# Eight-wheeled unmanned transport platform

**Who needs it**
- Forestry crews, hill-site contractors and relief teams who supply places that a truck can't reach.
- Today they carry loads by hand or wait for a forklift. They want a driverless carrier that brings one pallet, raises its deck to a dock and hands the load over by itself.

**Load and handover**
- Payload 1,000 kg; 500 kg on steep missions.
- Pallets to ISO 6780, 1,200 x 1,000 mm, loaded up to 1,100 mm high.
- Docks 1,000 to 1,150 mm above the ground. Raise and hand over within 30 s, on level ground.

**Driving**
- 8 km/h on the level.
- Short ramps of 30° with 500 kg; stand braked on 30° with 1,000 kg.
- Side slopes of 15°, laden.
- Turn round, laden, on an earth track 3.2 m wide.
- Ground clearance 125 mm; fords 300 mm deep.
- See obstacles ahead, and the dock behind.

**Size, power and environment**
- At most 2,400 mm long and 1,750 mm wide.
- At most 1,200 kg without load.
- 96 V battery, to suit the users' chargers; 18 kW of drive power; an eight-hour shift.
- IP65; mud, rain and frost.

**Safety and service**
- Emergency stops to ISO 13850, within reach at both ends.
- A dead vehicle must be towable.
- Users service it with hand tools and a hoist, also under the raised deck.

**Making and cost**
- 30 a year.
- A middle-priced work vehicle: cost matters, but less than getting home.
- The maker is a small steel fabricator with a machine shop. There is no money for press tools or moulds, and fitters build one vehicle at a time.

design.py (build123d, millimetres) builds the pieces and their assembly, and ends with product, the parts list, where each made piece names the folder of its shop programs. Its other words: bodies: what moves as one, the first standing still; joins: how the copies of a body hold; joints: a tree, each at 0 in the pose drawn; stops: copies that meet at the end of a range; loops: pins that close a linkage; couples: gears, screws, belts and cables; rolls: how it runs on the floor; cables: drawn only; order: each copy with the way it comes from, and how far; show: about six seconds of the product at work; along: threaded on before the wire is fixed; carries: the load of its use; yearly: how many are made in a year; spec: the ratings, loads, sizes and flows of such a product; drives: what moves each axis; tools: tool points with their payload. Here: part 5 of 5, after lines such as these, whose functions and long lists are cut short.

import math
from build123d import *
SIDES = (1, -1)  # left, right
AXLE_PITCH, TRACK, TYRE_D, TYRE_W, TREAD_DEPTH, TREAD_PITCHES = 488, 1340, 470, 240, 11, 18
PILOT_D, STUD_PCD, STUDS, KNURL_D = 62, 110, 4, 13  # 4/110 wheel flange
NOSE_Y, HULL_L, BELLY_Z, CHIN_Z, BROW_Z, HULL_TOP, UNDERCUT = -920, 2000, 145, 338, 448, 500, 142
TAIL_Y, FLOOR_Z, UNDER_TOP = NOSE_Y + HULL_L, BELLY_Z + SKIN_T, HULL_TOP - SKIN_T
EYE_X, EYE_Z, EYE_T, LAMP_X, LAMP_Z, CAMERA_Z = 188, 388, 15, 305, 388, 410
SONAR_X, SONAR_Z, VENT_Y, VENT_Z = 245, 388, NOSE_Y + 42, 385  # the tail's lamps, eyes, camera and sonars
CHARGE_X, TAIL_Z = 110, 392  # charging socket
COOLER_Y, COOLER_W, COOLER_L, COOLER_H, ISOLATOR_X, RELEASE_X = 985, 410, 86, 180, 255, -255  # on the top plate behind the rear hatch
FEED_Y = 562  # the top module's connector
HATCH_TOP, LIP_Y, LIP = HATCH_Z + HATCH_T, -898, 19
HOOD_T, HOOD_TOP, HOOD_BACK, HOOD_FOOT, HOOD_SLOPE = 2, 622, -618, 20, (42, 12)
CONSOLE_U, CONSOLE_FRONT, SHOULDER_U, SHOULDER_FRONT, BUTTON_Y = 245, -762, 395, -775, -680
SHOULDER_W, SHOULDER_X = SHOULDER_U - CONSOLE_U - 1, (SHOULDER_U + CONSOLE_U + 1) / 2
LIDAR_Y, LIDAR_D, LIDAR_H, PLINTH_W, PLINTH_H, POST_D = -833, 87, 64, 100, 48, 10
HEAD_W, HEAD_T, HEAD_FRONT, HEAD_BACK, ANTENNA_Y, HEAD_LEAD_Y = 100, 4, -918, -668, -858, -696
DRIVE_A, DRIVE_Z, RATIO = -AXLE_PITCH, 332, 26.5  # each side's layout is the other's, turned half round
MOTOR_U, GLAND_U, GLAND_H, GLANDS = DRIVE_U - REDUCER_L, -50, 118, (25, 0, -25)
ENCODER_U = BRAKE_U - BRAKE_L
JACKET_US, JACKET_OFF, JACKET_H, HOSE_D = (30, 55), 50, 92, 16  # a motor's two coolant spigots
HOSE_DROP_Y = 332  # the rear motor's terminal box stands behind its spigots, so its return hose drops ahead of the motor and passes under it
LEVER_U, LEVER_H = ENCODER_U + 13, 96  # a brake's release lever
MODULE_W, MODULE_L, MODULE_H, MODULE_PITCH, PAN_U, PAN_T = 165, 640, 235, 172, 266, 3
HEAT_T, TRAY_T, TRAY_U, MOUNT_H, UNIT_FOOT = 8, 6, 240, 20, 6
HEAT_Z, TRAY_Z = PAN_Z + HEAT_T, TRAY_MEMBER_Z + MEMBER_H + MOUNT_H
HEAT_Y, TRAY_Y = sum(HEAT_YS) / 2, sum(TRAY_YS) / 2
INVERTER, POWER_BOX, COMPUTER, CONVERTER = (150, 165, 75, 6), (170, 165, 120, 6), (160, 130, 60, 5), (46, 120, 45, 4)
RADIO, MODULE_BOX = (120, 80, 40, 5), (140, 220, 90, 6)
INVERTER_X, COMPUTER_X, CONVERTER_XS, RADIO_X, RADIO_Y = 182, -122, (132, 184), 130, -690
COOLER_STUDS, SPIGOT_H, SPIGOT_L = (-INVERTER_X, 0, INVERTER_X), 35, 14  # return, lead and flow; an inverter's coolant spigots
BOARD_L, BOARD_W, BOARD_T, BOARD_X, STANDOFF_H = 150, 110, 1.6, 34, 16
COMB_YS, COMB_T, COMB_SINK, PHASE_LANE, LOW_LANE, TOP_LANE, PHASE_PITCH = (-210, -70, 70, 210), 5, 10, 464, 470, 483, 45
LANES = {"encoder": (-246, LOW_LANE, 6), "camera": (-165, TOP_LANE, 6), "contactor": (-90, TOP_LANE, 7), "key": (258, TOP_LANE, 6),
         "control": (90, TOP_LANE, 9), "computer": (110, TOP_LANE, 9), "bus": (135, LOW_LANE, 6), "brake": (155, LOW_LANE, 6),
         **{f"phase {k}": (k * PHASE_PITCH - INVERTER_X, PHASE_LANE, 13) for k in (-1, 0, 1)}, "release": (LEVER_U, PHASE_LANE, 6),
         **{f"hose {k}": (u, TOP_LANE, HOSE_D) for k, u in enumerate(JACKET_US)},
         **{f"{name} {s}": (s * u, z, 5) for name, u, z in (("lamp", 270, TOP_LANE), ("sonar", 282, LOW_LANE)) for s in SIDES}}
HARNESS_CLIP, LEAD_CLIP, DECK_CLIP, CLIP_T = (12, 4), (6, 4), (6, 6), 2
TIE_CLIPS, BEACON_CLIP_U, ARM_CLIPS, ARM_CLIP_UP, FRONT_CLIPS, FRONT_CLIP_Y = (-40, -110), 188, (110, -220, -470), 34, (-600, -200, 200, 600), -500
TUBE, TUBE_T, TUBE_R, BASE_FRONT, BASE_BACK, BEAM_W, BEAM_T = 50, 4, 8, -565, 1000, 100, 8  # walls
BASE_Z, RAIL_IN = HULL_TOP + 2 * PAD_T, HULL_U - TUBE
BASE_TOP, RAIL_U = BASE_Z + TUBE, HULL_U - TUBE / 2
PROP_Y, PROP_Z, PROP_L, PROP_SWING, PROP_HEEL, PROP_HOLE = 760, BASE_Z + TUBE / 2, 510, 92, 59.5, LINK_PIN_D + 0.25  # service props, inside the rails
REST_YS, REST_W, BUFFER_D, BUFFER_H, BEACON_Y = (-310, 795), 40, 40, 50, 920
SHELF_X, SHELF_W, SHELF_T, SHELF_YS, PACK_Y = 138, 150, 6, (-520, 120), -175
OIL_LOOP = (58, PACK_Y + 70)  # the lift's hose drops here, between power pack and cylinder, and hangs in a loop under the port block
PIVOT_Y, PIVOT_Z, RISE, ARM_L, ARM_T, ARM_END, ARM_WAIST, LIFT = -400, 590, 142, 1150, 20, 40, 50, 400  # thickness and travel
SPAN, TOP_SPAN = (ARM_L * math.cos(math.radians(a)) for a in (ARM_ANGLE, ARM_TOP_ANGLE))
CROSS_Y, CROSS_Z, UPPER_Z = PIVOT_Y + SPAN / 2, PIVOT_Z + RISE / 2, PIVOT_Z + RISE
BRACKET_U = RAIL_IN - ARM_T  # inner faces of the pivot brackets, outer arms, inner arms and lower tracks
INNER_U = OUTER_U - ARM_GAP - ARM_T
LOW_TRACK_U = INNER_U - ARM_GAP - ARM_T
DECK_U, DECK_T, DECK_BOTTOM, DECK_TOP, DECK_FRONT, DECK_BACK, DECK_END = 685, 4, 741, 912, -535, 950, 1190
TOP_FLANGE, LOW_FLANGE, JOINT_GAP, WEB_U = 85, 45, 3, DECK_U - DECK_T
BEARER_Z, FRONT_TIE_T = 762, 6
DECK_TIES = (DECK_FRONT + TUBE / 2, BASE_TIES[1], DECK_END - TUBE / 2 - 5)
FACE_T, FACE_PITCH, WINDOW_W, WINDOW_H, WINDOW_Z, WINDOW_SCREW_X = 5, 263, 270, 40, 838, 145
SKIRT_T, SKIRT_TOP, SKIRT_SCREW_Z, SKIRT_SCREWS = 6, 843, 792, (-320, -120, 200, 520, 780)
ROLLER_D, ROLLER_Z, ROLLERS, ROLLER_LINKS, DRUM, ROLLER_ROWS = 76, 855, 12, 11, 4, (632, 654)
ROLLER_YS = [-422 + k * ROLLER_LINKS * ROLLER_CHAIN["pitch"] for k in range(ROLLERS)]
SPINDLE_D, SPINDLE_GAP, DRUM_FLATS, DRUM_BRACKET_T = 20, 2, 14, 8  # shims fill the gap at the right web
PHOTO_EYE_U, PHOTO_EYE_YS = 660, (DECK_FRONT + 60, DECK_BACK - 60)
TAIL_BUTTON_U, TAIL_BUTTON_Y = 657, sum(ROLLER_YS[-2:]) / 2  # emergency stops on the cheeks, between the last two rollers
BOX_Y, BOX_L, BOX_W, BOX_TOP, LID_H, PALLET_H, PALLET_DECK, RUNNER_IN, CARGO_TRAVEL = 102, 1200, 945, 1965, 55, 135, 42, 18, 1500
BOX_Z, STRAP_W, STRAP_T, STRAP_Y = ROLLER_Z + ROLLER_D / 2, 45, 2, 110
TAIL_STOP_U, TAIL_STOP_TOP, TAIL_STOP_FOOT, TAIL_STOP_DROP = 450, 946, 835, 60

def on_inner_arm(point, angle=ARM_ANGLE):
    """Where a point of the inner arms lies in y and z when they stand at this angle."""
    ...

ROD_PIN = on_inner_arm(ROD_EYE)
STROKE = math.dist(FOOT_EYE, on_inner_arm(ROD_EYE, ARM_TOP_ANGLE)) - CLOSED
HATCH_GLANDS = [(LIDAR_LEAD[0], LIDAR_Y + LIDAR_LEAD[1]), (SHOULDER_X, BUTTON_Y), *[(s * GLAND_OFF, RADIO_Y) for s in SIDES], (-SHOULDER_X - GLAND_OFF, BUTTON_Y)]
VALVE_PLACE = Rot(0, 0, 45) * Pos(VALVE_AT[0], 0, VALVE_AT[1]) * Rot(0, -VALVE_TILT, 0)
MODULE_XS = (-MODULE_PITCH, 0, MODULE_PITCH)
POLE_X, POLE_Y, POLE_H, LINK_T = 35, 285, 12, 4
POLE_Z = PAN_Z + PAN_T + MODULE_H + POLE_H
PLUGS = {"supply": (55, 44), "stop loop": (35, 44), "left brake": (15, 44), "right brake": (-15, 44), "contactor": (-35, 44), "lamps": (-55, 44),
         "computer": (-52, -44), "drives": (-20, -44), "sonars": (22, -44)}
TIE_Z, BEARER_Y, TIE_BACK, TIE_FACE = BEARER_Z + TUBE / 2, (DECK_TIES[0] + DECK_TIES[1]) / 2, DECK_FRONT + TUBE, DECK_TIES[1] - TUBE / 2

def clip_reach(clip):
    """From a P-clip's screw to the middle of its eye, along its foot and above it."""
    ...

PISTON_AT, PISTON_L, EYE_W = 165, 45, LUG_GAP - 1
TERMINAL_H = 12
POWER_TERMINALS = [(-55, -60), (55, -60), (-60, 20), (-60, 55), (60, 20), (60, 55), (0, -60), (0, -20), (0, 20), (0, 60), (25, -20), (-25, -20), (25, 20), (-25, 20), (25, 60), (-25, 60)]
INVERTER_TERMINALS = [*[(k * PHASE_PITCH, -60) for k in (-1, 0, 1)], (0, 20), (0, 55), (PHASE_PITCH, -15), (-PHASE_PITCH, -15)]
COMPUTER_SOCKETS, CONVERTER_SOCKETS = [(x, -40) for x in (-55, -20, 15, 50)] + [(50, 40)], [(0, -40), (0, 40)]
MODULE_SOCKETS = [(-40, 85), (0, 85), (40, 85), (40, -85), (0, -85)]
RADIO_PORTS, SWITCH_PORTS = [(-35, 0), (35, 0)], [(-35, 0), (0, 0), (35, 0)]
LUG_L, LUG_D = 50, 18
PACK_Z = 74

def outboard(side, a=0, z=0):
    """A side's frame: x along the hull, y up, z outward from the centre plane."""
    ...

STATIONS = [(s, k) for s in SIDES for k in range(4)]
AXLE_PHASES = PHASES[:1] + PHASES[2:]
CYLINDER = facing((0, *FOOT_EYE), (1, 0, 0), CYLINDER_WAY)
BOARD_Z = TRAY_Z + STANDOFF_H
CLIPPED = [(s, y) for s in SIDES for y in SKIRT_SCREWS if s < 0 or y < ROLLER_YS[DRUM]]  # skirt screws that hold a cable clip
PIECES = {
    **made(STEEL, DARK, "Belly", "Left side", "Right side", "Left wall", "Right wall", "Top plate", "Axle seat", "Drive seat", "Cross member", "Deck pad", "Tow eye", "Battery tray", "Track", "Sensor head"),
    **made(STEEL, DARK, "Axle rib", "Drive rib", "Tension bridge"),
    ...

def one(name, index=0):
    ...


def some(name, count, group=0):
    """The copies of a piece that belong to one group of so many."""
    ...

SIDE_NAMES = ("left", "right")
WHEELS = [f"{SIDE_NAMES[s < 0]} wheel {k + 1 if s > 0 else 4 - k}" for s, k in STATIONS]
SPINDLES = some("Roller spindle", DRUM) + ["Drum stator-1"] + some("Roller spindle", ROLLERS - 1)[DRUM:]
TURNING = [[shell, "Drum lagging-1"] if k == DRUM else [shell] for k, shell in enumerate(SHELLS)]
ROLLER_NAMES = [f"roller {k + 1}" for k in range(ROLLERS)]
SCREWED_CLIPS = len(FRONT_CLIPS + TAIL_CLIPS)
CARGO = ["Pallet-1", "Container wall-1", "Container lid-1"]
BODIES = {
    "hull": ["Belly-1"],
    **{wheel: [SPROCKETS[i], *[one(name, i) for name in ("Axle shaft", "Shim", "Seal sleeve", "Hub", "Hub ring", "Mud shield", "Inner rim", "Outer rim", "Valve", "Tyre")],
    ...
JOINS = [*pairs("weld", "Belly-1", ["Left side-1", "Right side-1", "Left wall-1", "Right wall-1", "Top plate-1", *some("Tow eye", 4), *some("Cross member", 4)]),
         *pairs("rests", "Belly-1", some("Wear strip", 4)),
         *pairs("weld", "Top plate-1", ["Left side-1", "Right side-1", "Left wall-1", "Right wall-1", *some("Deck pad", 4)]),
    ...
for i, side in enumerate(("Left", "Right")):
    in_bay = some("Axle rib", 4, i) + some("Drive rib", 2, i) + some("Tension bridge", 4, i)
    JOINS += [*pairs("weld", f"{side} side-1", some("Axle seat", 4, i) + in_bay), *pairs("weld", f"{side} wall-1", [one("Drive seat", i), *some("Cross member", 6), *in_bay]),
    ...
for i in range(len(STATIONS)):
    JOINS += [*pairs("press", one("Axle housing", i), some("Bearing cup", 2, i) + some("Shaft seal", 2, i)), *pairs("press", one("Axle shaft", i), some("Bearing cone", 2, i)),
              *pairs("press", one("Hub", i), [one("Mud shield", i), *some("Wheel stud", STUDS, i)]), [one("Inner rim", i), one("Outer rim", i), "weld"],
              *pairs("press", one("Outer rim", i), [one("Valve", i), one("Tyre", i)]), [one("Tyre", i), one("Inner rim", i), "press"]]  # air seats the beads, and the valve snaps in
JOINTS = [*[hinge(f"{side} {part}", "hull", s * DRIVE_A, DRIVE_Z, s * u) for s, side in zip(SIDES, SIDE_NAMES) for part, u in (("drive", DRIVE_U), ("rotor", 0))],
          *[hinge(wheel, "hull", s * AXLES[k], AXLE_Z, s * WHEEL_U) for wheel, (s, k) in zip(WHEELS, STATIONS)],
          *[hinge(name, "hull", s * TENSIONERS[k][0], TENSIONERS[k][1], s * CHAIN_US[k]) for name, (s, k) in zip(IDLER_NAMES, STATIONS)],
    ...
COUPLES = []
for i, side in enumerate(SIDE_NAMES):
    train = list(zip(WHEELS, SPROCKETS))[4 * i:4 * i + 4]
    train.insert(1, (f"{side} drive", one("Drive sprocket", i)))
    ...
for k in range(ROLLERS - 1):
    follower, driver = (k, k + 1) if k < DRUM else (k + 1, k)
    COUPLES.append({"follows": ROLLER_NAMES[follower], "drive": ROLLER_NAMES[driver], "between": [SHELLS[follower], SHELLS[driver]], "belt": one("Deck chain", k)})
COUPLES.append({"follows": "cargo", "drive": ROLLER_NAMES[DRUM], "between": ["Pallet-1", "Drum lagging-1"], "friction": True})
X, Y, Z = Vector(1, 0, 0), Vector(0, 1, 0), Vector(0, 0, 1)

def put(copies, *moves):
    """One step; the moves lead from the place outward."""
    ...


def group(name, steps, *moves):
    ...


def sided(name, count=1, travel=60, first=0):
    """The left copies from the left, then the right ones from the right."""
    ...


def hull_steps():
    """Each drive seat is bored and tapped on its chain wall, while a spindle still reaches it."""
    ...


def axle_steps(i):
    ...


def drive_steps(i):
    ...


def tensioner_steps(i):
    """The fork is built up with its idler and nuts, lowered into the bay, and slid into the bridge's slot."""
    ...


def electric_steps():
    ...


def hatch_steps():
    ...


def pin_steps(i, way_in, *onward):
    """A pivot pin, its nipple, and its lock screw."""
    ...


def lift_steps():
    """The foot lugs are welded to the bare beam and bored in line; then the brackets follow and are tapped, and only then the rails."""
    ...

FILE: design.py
def deck_steps():
    deck = [put("Front tie-1"), put(some("Bearer", 2) + some("Deck lug", 2), Y * 60), put("Deck tie-1", Y * 60), put(some("Track", 2, 1), Z * -60),
            put(some("Load stop", 2) + some("Stop guide", 2), Z * 150), put("Stop bar-1", Z * 40)]
    for i, (s, side) in enumerate(zip(SIDES, ("Left", "Right"))):
        deck += group(f"beam {i + 1}", [put(f"{side} beam-1"), put([one("Splice", i), one("Drum bracket", i)], X * -s * 100), put(one("Lashing loop", i), Z * 40)], X * s * 100)
    deck.append(put("Chain guard-1", X * -20, Z * 150))
    for name in ("Deck clip", "Deck clip screw"):
        deck += [put(some(name, len(FRONT_CLIPS)), Z * 30, Y * 60), put(some(name, SCREWED_CLIPS)[len(FRONT_CLIPS):], Z * -40)]
    deck += [put(["Stop actuator-1", "Stop rod-1"], Y * -80), put(some("Actuator screw", 4), Y * -100), put("Tail stop-1", Z * 220), put(some("Stop screw", 2), Y * 40),
             *group("tail", [put("Deck tie-2"), put("Left cheek-1", X * 100), put("Right cheek-1", X * -100)], Y * 200), *sided("Splice screw", 3)]
    for k, y in enumerate(ROLLER_YS):  # the last two come in under the cheeks' flanges
        if k == ROLLERS - 1:  # the stop buttons' nuts are reached from the tail, before the last roller shuts them in
            deck += [put(some("Stop button", 3)[1:], Z * 60), put(some("Panel nut", 3)[1:], Z * -60, Y * 200)]
        way = Z * 150 if y < DECK_BACK else Y * (DECK_END + 60 - y)
        deck += [put([*TURNING[k], SPINDLES[k]], X * -SPINDLE_GAP / 2, way), put(one("Roller shim", k), way)]
    deck += [*sided("Roller screw", ROLLERS), *[{"put": [chain], "in_place": "threaded"} for chain in some("Deck chain", ROLLERS - 1)]]
    for i, (s, eye) in enumerate(zip(SIDES, ("Reflector", "Load sensor"))):
        guide = [put(one("Side guide", i)), put(some("Guide nut", 6, i), X * -s * 20, Z * -60), put(some(eye, 2), Z * 40), put(some("Sensor nut", 2, i), Z * -60)]
        deck += [*group(f"guide {i + 1}", guide, X * -s * 2, Z * 120), put(some("Guide screw", 6, i), X * s * 60)]
    deck += [put("Left skirt-1", X * 30), put("Right skirt-1", X * -30), *sided("Skirt screw", len(SKIRT_SCREWS)),
             *[put([one("Deck clip", SCREWED_CLIPS + k) for k, spot in enumerate(CLIPPED) if spot[0] == s], X * -s * 50, Z * -150) for s in SIDES],
             *[put(some("Skirt nut", len(SKIRT_SCREWS), i), X * -s * 50, Z * -150) for i, s in enumerate(SIDES)],
             *group("front plate", [put("Front plate-1"), put("Light bar-1", Y * 30), put(some("Light screw", 2), Y * -30)], Y * -50), put(some("Face screw", 6), Y * -40)]
    steps = group("deck", deck, Z * 300)
    for i, s in enumerate(SIDES):
        away = (X * s * 70, Z * -60, X * s * 400)
        steps += [*pin_steps(i + 4, (X * -s * 70, Z * -30, Y * -150, X * s * 600), Y * 90, Z * -20, X * s * 600),
                  *group(f"upper roller {i + 1}", [put(one("Track roller", i)), put(one("Pivot bush", i + 6), X * -s * 40)], *away), *pin_steps(i + 6, away, X * s * 500)]
    return steps


def wheel_steps(i):
    s, k = STATIONS[i]
    out, valve = X * s, Plane(outboard(s) * Rot(0, 0, AXLE_PHASES[k]) * VALVE_PLACE)
    wheel = [put(one("Inner rim", i)), put(one("Outer rim", i), out * 40), put(one("Valve", i), valve.z_dir * -60),
             {"put": [one("Tyre", i)], "in_place": "opened"}]  # its beads are levered over the flange
    return [*group(f"wheel {i + 1}", wheel, out * 200), put(some("Wheel nut", STUDS, i), out * 150)]


ORDER = [*hull_steps(), *[step for steps, count in ((tensioner_steps, 8), (axle_steps, 8), (drive_steps, 2)) for i in range(count) for step in steps(i)],
         *electric_steps(), *hatch_steps(), *lift_steps(), *deck_steps(), *[step for i in range(8) for step in wheel_steps(i)], put(CARGO, Z * 100),
         put(some("Strap hook", 2), Y * (DECK_END - STRAP_Y + 50)), {"put": ["Strap-1"], "in_place": "tied"}, put("Ratchet-1", X * 100)]

# ---------------------------------------------------------------- cables
# Rails
#   96 V, 220 A rated: three battery modules in a row, each with its own fuse, through the isolator on the tail and the power box's 400 A fuse, precharge and contactor, on 70 mm2 leads.
#     Behind the contactor each branch has a fuse in the power box: 160 A for each inverter (35 mm2), 40 A for the feed to the module controller (6 mm2).
#     Both converters (6 A) and the charging socket (63 A) have a fuse and a relay each: the key switch closes the converters', the battery manager the socket's.
#     The rail floats against the hull, and the power box watches its insulation.
#   24 V standby, 5 A: the power box's own supply, live whenever the isolator is closed. It feeds the key switch, those relays, the battery manager and, with the key on, the cooler (3.8 A).
#   24 V, 12 A: control converter to the controller board, which feeds both brakes (2.1 A each), the contactor's coil (0.5 A), lamps (1.7 A) and sonars.
#   12 V, 16 A: computer converter to the computer, whose ports feed both cameras and the network switch; that feeds the laser scanner and the radio.
#   5 V, 0.1 A: the board's own regulator; each inverter feeds its motor's encoder.
# Loads and inputs
#   Left and right motor: an inverter each (120 A rated, 300 A peak), three 35 mm2 phases; encoder and winding sensor on the inverter's input.
#   Left and right brake, contactor: an output of the board each, behind two force-guided relays in series, which also feed the inverters' enable.
#     Each stop button has a contact in the coil circuit of each relay, one on the plus side and one on the minus side, so that a short between the channels blows their fuse.
#     The deck's two buttons are in series with the front one: their four cores run from the board's contactor plug straight through power box, feed, module controller and light bar.
#     Pressing one, or turning the key off, disables the inverters, drops the contactor and lets the brakes close. The board reads both channels and both relays back, and does not restart if they disagree.
#   CAN: computer, board, left inverter, right inverter, power box and, in the feed, module controller. Battery modules: sense lead to the power box's battery manager.
#   Power pack (15 A) with its valves, stroke sensor, beacons, drum motor (2 A) with brake and encoder, light bar: module controller.
#   One 24 V and CAN lead from the light bar loops through both load sensors to the tail stop's actuator (1.7 A). Each sensor looks straight across the deck at its reflector;
#     the front one sees a pallet within 20 of the stop bar, and only then does the tail stop rise.
#   The release handle opens both brakes by Bowden cables, for towing; its switch reports to the power box by a two-core lead.
# Interlocks: the wheels drive only with the deck down, the tail stop up and the release handle home; the lift rises and the tail stop sinks only with the brakes closed and the hull within 3 degrees of level.
# Coolant, 8 L/min of water and glycol: cooler, left inverter, front motor, rear motor, right inverter, cooler. The 2 kW that these lose at rated power warm it 25 K over the air.
# Cables hold as many cores as their ends need; their plugs and the small lugs are left off
HIGH, LOW, SIGNAL = "#e8701a rubber", "black rubber", "grey rubber"


def cable(d, finish, *way, body="hull"):
    """Straight runs with bends of 3.3 diameters. A body's name among the corners hands the cable on to that body."""
    runs, through = [(body, [])], []
    for item in way:
        runs.append((item, [])) if isinstance(item, str) else runs[-1][1].append(Vector(item))
    for owner, corners in runs:
        heads = [(b - a).normalized() for a, b in zip(corners, corners[1:])]
        marks = [(corners[0], heads[0])]
        for corner, before, after in zip(corners[1:], heads, heads[1:]):
            run = 3.3 * d * math.tan(math.radians(before.get_angle(after)) / 2)
            marks += [(corner - before * run, before), (corner + after * run, after)]
        marks.append((corners[-1], heads[-1]))
        through += [[owner, list(point), list(head)] for k, (point, head) in enumerate(marks) if k == 0 or (point - marks[k - 1][0]).length > 0.5]
    return {"d": d, "finish": finish, "through": through}


def over(d, finish, start, z, *more):
    """Up from one socket, along the height z by way of any (x, y) corners, and down into another."""
    return cable(d, finish, *rising(start, z, *more), more[-1])


def rising(start, z, *corners):
    return [start, *[(p[0], p[1], z) for p in (start, *corners)]]


def laid(lane, finish, start, front, back, *more):
    """Up from a socket into its lane, along that from front to back, and down into another."""
    x, z, d = LANES[lane]
    return over(d, finish, start, z, (x, front), (x, back), *more)


def sockets(unit, terminals, x, y, z):
    return [(x + a, y + b, z + UNIT_FOOT + unit[2] + TERMINAL_H) for a, b in terminals]


def along_inner_arm(x, *points):
    return [(x, *on_inner_arm(p)) for p in points]

def cables():
    power = sockets(POWER_BOX, POWER_TERMINALS, 0, HEAT_Y, HEAT_Z)
    computer = sockets(COMPUTER, COMPUTER_SOCKETS, COMPUTER_X, TRAY_Y, TRAY_Z + TRAY_T)
    control, supply = (sockets(CONVERTER, CONVERTER_SOCKETS, x, TRAY_Y, TRAY_Z + TRAY_T) for x in CONVERTER_XS)
    radio, switch = (sockets(RADIO, ports, s * RADIO_X, RADIO_Y, HATCH_TOP) for s, ports in zip(SIDES, (RADIO_PORTS, SWITCH_PORTS)))
    module = sockets(MODULE_BOX, MODULE_SOCKETS, -SHELF_X, PACK_Y, BASE_Z)
    plug = lambda name, off=0: (BOARD_X - PLUGS[name][1], TRAY_Y + PLUGS[name][0] + off, BOARD_Z + BOARD_T)
    gland_z, buttons, run = DRIVE_Z + GLAND_H, HOOD_TOP - 38, lambda lane, *ys: [(LANES[lane][0], y) for y in ys]
    encoder_u, lug_z = -LANES["encoder"][0], POLE_Z + LUG_D / 2
    scanner, key, to_switch, to_computer, stop_in = HATCH_GLANDS
    through_gland = lambda gland, z, top: [(*gland, z), (*gland, HATCH_TOP + 34), (*top[:2], top[2] - 14), top]
    sense = [(x, POLE_Y - 50, POLE_Z - 6) for x in MODULE_XS]
    bus = {s: (s * (INVERTER_X - PHASE_PITCH), HEAT_Y - 15, HEAT_Z + UNIT_FOOT + INVERTER[2] + TERMINAL_H) for s in SIDES}
    jacket = {s: [(s * u, s * (DRIVE_A + JACKET_OFF), DRIVE_Z + JACKET_H) for u in JACKET_US] for s in SIDES}
    spigot = lambda s, j, off=0: (s * INVERTER_X, HEAT_Y + j * (INVERTER[1] / 2 + SPIGOT_L + off), HEAT_Z + SPIGOT_H)
    under_tail = lambda x, z=HULL_TOP - 18: (x, COOLER_Y, z)
    pole_u, isolator_z, lever_z = MODULE_PITCH + POLE_X, UNDER_TOP - 50, DRIVE_Z + LEVER_H
    from_pole = lambda s: [(s * pole_u, POLE_Y + LUG_L, lug_z), (s * pole_u, 365, lug_z), (s * pole_u, 425, TOP_LANE)]
    found = [cable(16, HIGH, *from_pole(-1), (-pole_u, 560, TOP_LANE), *rising(power[0], TOP_LANE)[::-1]),
             cable(16, HIGH, *from_pole(1), (pole_u, 760, TOP_LANE), (ISOLATOR_X - 15, 880, 468), (ISOLATOR_X - 15, COOLER_Y - 30, 468)),
             cable(16, HIGH, under_tail(ISOLATOR_X, isolator_z), under_tail(ISOLATOR_X, 345), (200, 880, 410), *rising(power[1], 410)[::-1]),
             cable(HOSE_D, LOW, *rising(jacket[1][0], TOP_LANE, (JACKET_US[0], 250)), *rising(jacket[-1][0], TOP_LANE)[::-1]),
             cable(6, LOW, under_tail(0, HULL_TOP), under_tail(0, 440), *rising(power[14], 440)[::-1]),
             cable(6, LOW, (LEVER_U, DRIVE_A + 6, lever_z), (LEVER_U, -390, lever_z), (LEVER_U, -280, PHASE_LANE), (LEVER_U, 720, PHASE_LANE), (RELEASE_X, 900, 440), *rising(under_tail(RELEASE_X - 3), 440)[::-1]),
             cable(6, LOW, (-LEVER_U, 6 - DRIVE_A, lever_z), (-LEVER_U, 940, lever_z), (RELEASE_X + 3, 940, lever_z), *rising(under_tail(RELEASE_X + 3), lever_z)[::-1]),
             over(4, SIGNAL, (RELEASE_X, COOLER_Y + 4, HULL_TOP - 18), 410, power[15])]
    for s, links in ((-1, power[2:4]), (1, power[4:6])):
        # The inverter on this side drives the motor whose glands face it
        inverter, motor_y = sockets(INVERTER, [(s * a, b) for a, b in INVERTER_TERMINALS], s * INVERTER_X, HEAT_Y, HEAT_Z), -s * DRIVE_A
        over_poles = lambda x: [(x, -330, gland_z), (x, -260, PHASE_LANE)] * (s < 0)
        phase_z, hose_x = PHASE_LANE if s < 0 else gland_z, s * JACKET_US[1]
        turn_down, under_motor = (592, []) if s > 0 else (HOSE_DROP_Y, [(hose_x, y, HEAT_Z + SPIGOT_H) for y in (HOSE_DROP_Y, -DRIVE_A)])
        found += [cable(HOSE_D, LOW, *rising(jacket[s][1], TOP_LANE, (hose_x, turn_down)), *under_motor, spigot(s, -1, 58), spigot(s, -1)),
                  cable(HOSE_D, LOW, spigot(s, 1), *rising(under_tail(s * INVERTER_X), HEAT_Z + SPIGOT_H)[::-1]),
                  *[over(13, HIGH, a, 375, b) for a, b in zip(links, inverter[3:5])],
                  *[cable(13, HIGH, (-s * GLAND_U, motor_y + off, gland_z), (end[0], motor_y + off, gland_z), *over_poles(end[0]), (*end[:2], phase_z), end) for off, end in zip(GLANDS, inverter)],
                  cable(6, SIGNAL, (s * (32 - ENCODER_U), motor_y, DRIVE_Z + 20), *rising((s * encoder_u, motor_y, DRIVE_Z + 20), LOW_LANE, (s * encoder_u, 660), inverter[5]), inverter[5])]
    found += [over(5, SIGNAL, a, 445, b) for a, b in zip(sense, [(x - 4, y, z) for x, y, z in sense[1:]])]
    found += [over(6, SIGNAL, (sense[1][0] + 4, *sense[1][1:]), LOW_LANE, (-10, 440), (-30, 520), (-30, 640), power[11]),
              cable(14, HIGH, (CHARGE_X, TAIL_Y - 20, TAIL_Z), (CHARGE_X, 950, TAIL_Z), (*power[9][:2], TAIL_Z), power[9]),
              cable(12, HIGH, (0, FEED_Y, HULL_TOP - 13), (0, FEED_Y, 445), (*power[6][:2], 445), power[6]),
              laid("control", HIGH, control[1], -600, 630, power[7]), laid("computer", HIGH, supply[1], -580, 650, power[10]),
              over(8, LOW, control[0], 420, plug("supply")), over(7, LOW, supply[0], 452, (100, -660), computer[4]), over(5, SIGNAL, plug("computer"), 430, (0, -812), computer[3]),
              laid("bus", SIGNAL, plug("drives"), -560, 640, bus[1]), over(6, SIGNAL, (bus[1][0], bus[1][1] + 6, bus[1][2]), 410, (90, HEAT_Y), (-90, HEAT_Y), bus[-1]),
              over(6, SIGNAL, (bus[-1][0], bus[-1][1] + 6, bus[-1][2]), 430, power[13]),
              laid("contactor", LOW, plug("contactor"), -600, 600, (-70, 770), power[8]),
              cable(6, LOW, *rising(plug("left brake"), 440, (-60, -610), (-225, -560)), (-225, -538, 385), (ENCODER_U, DRIVE_A - 50, 385)),
              cable(6, LOW, *rising(plug("right brake"), LOW_LANE, *run("brake", -560, 235), (236, 380)), (236, 420, 380), (-ENCODER_U, -DRIVE_A - 50, 380)),
              cable(6, LOW, (*key, buttons), (*key, LOW_LANE), (LANES["key"][0], key[1], LOW_LANE), *[(*p, TOP_LANE) for p in run("key", -610, 800)], *rising(power[12], TOP_LANE)[::-1]),
              # The stop loop, with two cores for each channel
              cable(6, LOW, *rising(plug("stop loop"), 462, (-200, -790)), *through_gland(stop_in, 462, (-SHOULDER_X - 4, BUTTON_Y, buttons)))]
    for j, end in ((-1, NOSE_Y), (1, TAIL_Y)):
        for s in SIDES:
            aft = lambda name: run(f"{name} {s}", -620, 880) * (j > 0)
            high, low = (TOP_LANE, LOW_LANE) if j > 0 else (440, 428)
            found += [cable(5, LOW, *rising(plug("lamps"), high, *aft("lamp"), *[(s * LAMP_X, 930)] * (j > 0), (s * LAMP_X, end - j * 48)), (s * LAMP_X, end - j * 48, LAMP_Z), (s * LAMP_X, end - j * 18, LAMP_Z)),
                      cable(5, SIGNAL, *rising(plug("sonars", j * 8 + s * 4), low, *aft("sonar")), (s * 280, 960, SONAR_Z) if j > 0 else (s * (SONAR_X - 40), -830, low),
                            (s * SONAR_X, end - j * 60, SONAR_Z), (s * SONAR_X, end - j * 36, SONAR_Z))]
    found += [cable(6, SIGNAL, *rising(computer[1], 425, (-40, -840)), (0, -862, CAMERA_Z), (0, NOSE_Y + 18, CAMERA_Z)),
              cable(6, SIGNAL, *rising(computer[0], TOP_LANE, *run("camera", -600, 860)), (0, 980, CAMERA_Z), (0, TAIL_Y - 18, CAMERA_Z)),
              cable(6, SIGNAL, *rising(computer[2], LOW_LANE, to_computer), *rising(switch[2], 592, to_computer)[::-1]),
              cable(6, SIGNAL, *rising((*scanner, HATCH_TOP + PLINTH_H), 458, to_switch), *rising(switch[1], 602, to_switch)[::-1]),
              over(6, SIGNAL, switch[0], 610, (0, RADIO_Y + 30), radio[0]),
              cable(5, LOW, *rising(radio[1], 596, (0, HEAD_LEAD_Y)), *rising((0, ANTENNA_Y, HOOD_TOP + HEAD_W - 14), 660, (0, HEAD_LEAD_Y))[::-1])]
    # The top module: its feed, the hose, the beacons' leads, and two cables that follow the right inner arm up to the deck, with a loop at each end
    port = lambda x, y, z: tuple((CYLINDER * Pos(x, y, z)).position)
    under, beacon_z, valve_block, turn_y = BASE_Z - 20, BASE_TOP + 20, (SHELF_X - 40, PACK_Y, BASE_Z + 2 * PACK_Z - 8), -15
    (reach, height), (lead_reach, lead_height), (deck_reach, deck_height) = map(clip_reach, (HARNESS_CLIP, LEAD_CLIP, DECK_CLIP))
    (feed_x, pair_x), tie_z, lead_u, lead_z = (x - reach for x in TIE_CLIPS), BASE_TOP + height, BEACON_CLIP_U + lead_reach, BASE_TOP + lead_height
    from_beacon = lambda s: [(s * (RAIL_U - TUBE / 2), BEACON_Y, beacon_z), (s * lead_u, BEACON_Y, beacon_z), (s * lead_u, BEACON_Y - 45, lead_z)]
    found += [cable(12, HIGH, (0, FEED_Y - 21, under), (0, 400, under), (feed_x, 190, tie_z), *rising((feed_x, turn_y, tie_z), 700, (module[2][0] + 6, module[2][1] - 4)), (module[2][0] + 6, module[2][1] - 4, module[2][2])),
              cable(9, HIGH, *rising(module[3], 690, (-98, -335)), (-98, -335, 552), (60, -335, 552), (SHELF_X, -430, 552), (SHELF_X, -430, BASE_Z + PACK_Z), (SHELF_X, PACK_Y - 185, BASE_Z + PACK_Z)),
              cable(12, "black rubber", *rising(valve_block, 735, OIL_LOOP), (*OIL_LOOP, valve_block[2]), "barrel", port(49, 50, PISTON_AT - 38), port(49, 16, PISTON_AT - 38)),
              cable(5, SIGNAL, module[4], (*module[4][:2], module[4][2] + 30), "barrel", port(-51, 0, 80), port(-41, 0, 80)),
              cable(6, LOW, *from_beacon(-1), *rising((-lead_u, turn_y, lead_z), 680, (module[0][0] - 4, module[0][1])), (module[0][0] - 4, *module[0][1:])),
              cable(6, LOW, *from_beacon(1), (lead_u, 55, lead_z), (140, 45, 560), (-165, 45, 560), *rising((-165, turn_y - 10, 560), 680, (module[0][0] + 4, module[0][1])), (module[0][0] + 4, *module[0][1:]))]
    cross_y, cross_z, web, beam_z = FRONT_CLIP_Y + deck_reach, BEARER_Z + TUBE + deck_height, WEB_U - deck_height, SKIRT_SCREW_Z + deck_reach
    drum_u = WEB_U - DRUM_BRACKET_T - 5
    hub = lambda x: [(x, cross_y, WINDOW_Z), (x, DECK_FRONT + 20, WINDOW_Z)]
    to_drum = [(-250, cross_y + 50, cross_z - 10), (-250, cross_y, cross_z), (web - 30, cross_y, cross_z), (web, cross_y + 20, beam_z), (web, ROLLER_YS[DRUM] - 70, beam_z),
               *rising((drum_u, ROLLER_YS[DRUM], ROLLER_Z - SPINDLE_D / 2), beam_z)[::-1]]
    for finish, off, end in ((HIGH, -3, to_drum), (SIGNAL, 3, [(-200, cross_y + 70, cross_z - 14), (-160, cross_y + 22, cross_z - 14), (-60, cross_y + 12, WINDOW_Z), hub(-60)[1]])):
        start, x, up = (module[1][0] + off, *module[1][1:]), height - INNER_U, ARM_CLIP_UP + reach + off
        found.append(cable(6, finish, *rising(start, 690, (pair_x + off, turn_y)), (pair_x + off, turn_y, tie_z), (pair_x + off, 180, tie_z),
                           "inner arms", (pair_x - 45, *on_inner_arm((205, up - 30))), *along_inner_arm(x, (205, up), (ARM_CLIPS[-1] - 30, up)), "deck", *end))
    (front, rear), eye_z, tail_y, tail_z = PHOTO_EYE_YS, DECK_TOP - 12, DECK_TIES[1] + deck_reach, BEARER_Z - deck_height
    found += [cable(6, SIGNAL, *rising((3 - PHOTO_EYE_U, front, eye_z), cross_z), (-630, cross_y, cross_z), (-340, cross_y, cross_z), *hub(-130), body="deck"),
              cable(6, SIGNAL, *rising((-PHOTO_EYE_U - 3, rear, eye_z), 826), (-web, 850, 821), (-web, 812, 820), (-web, 796, beam_z), (-web, front + 12, beam_z),
                    (-PHOTO_EYE_U - 3, front, eye_z - 20), (-PHOTO_EYE_U - 3, front, eye_z), body="deck"),
              cable(6, SIGNAL, *rising((3 - PHOTO_EYE_U, rear, eye_z), TIE_Z, (-625, rear)), (-595, tail_y + 10, tail_z), (-570, tail_y, tail_z), (-40, tail_y, tail_z),
                    (0, tail_y, tail_z - 30), (0, TIE_FACE, tail_z - 30), body="deck")]
    # From the light bar to the tail's stop buttons; each cable lies on its beam's lower flange
    stop_y, flange_z = cross_y + 12, DECK_BOTTOM + DECK_T + 4
    found += [cable(6, LOW, (s * 100, DECK_FRONT + 20, WINDOW_Z), (s * 100, stop_y, WINDOW_Z), (s * 600, stop_y, WINDOW_Z), (s * 600, stop_y, flange_z), (s * TAIL_BUTTON_U, stop_y + 48, flange_z),
                    (s * TAIL_BUTTON_U, TAIL_BUTTON_Y, flange_z), (s * TAIL_BUTTON_U, TAIL_BUTTON_Y, DECK_TOP - 38), body="deck") for s in SIDES]
    return found


WHEEL_TURN = 360 / (math.pi * TYRE_D)  # degrees a millimetre
ROLLER_TURN = 360 / (math.pi * ROLLER_D)
product = {
    "name": "Eight-wheeled unmanned transport platform",
    "yearly": 30,
    "pieces": PIECES,
    "bodies": BODIES,
    "joins": JOINS,
    "joints": JOINTS,
    "stops": [{"joint": "lift", "at": 0, "between": ["Bearer-1", "Buffer-1"]}, {"joint": "lift", "at": STROKE, "between": ["Cylinder rod-1", "Cylinder barrel-1"]},
              *[{"joint": "tail stop", "at": at, "between": ["Stop rod-1", "Stop actuator-1"]} for at in (0, TAIL_STOP_DROP)],
              *[{"joint": f"{side} prop", "at": at, "between": [one("Prop", i), other]} for i, side in enumerate(SIDE_NAMES) for at, other in ((0, one("Base foot", i + 2)), (-PROP_SWING, "Base tie-1"))],
              {"joint": "cargo", "at": 0, "between": ["Pallet-1", "Stop bar-1"]}],
    "loops": [{"between": ["rod", "inner arms"], "at": [0, *ROD_PIN], "axis": [1, 0, 0]},
              {"between": ["hull", "inner arms"], "type": "slot", "at": [LOW_TRACK_U + ARM_T / 2, PIVOT_Y + SPAN, PIVOT_Z], "axis": [1, 0, 0], "along": [0, 1, 0]},
              {"between": ["deck", "outer arms"], "type": "slot", "at": [BRACKET_U + ARM_T / 2, PIVOT_Y + SPAN, UPPER_Z], "axis": [1, 0, 0], "along": [0, 1, 0]}],
    "couples": COUPLES,
    # A side: 29 N m rated and 60 peak at the motor, through 26.5:1 at 94%; the inverter holds the peak to 1410. The lift: 160 bar on a bore of 70, 3 L/min;
    # its weight lowers it, and its holding valve stands as the brake, as does the tail stop's self-locking screw
    "drives": [*[{"joint": f"{side} drive", "by": [one("Motor stator", i), one("Motor rotor", i)], "rated": 720, "peak": 1410, "speed": 678, "brake": True} for i, side in enumerate(SIDE_NAMES)],
               {"joint": "lift", "by": ["Cylinder barrel-1", "Cylinder rod-1"], "rated": 61000, "peak": 61000, "speed": 13, "brake": True},
               {"joint": "tail stop", "by": ["Stop actuator-1", "Stop rod-1"], "rated": 500, "peak": 500, "speed": 25, "brake": True},
               {"joint": ROLLER_NAMES[DRUM], "by": ["Drum stator-1", "Drum shell-1"], "rated": 20, "peak": 40, "speed": 300, "brake": True}],
    # The load stands on the rollers under the middle of the pallet, over the drum motor, whose spindle is fixed in the deck
    "tools": [{"on": SPINDLES[DRUM], "at": [0, BOX_Y, BOX_Z], "payload_kg": 1000}],
    "rolls": {"along": [0, -1, 0], "wheels": [[wheel, one("Tyre", i)] for i, wheel in enumerate(WHEELS)], "driven_by": WHEELS[0]},
    "carries": [{"on": [shell[-1] for shell in TURNING[:8]], "newtons": 9810}],
    "cables": cables(),
    "order": ORDER,
    "show": [{"move": {"left drive": 1000 * WHEEL_TURN, "right drive": 1000 * WHEEL_TURN}, "seconds": 1.6}, {"move": {"lift": STROKE}, "seconds": 1.2},
             {"move": {"tail stop": TAIL_STOP_DROP}, "seconds": 0.5}, {"move": {ROLLER_NAMES[DRUM]: -450 * ROLLER_TURN}, "seconds": 1.2}, {"move": {ROLLER_NAMES[DRUM]: 0}, "seconds": 0.8},
             {"move": {"tail stop": 0}, "seconds": 0.4}, {"move": {"lift": 0}, "seconds": 0.8}],
    "spec": {"grams": 1241000, "size": [TRACK + TYRE_W, None, None], "volts": 96, "watts": 18000, "ip": 65, "run_hours": 8},
}
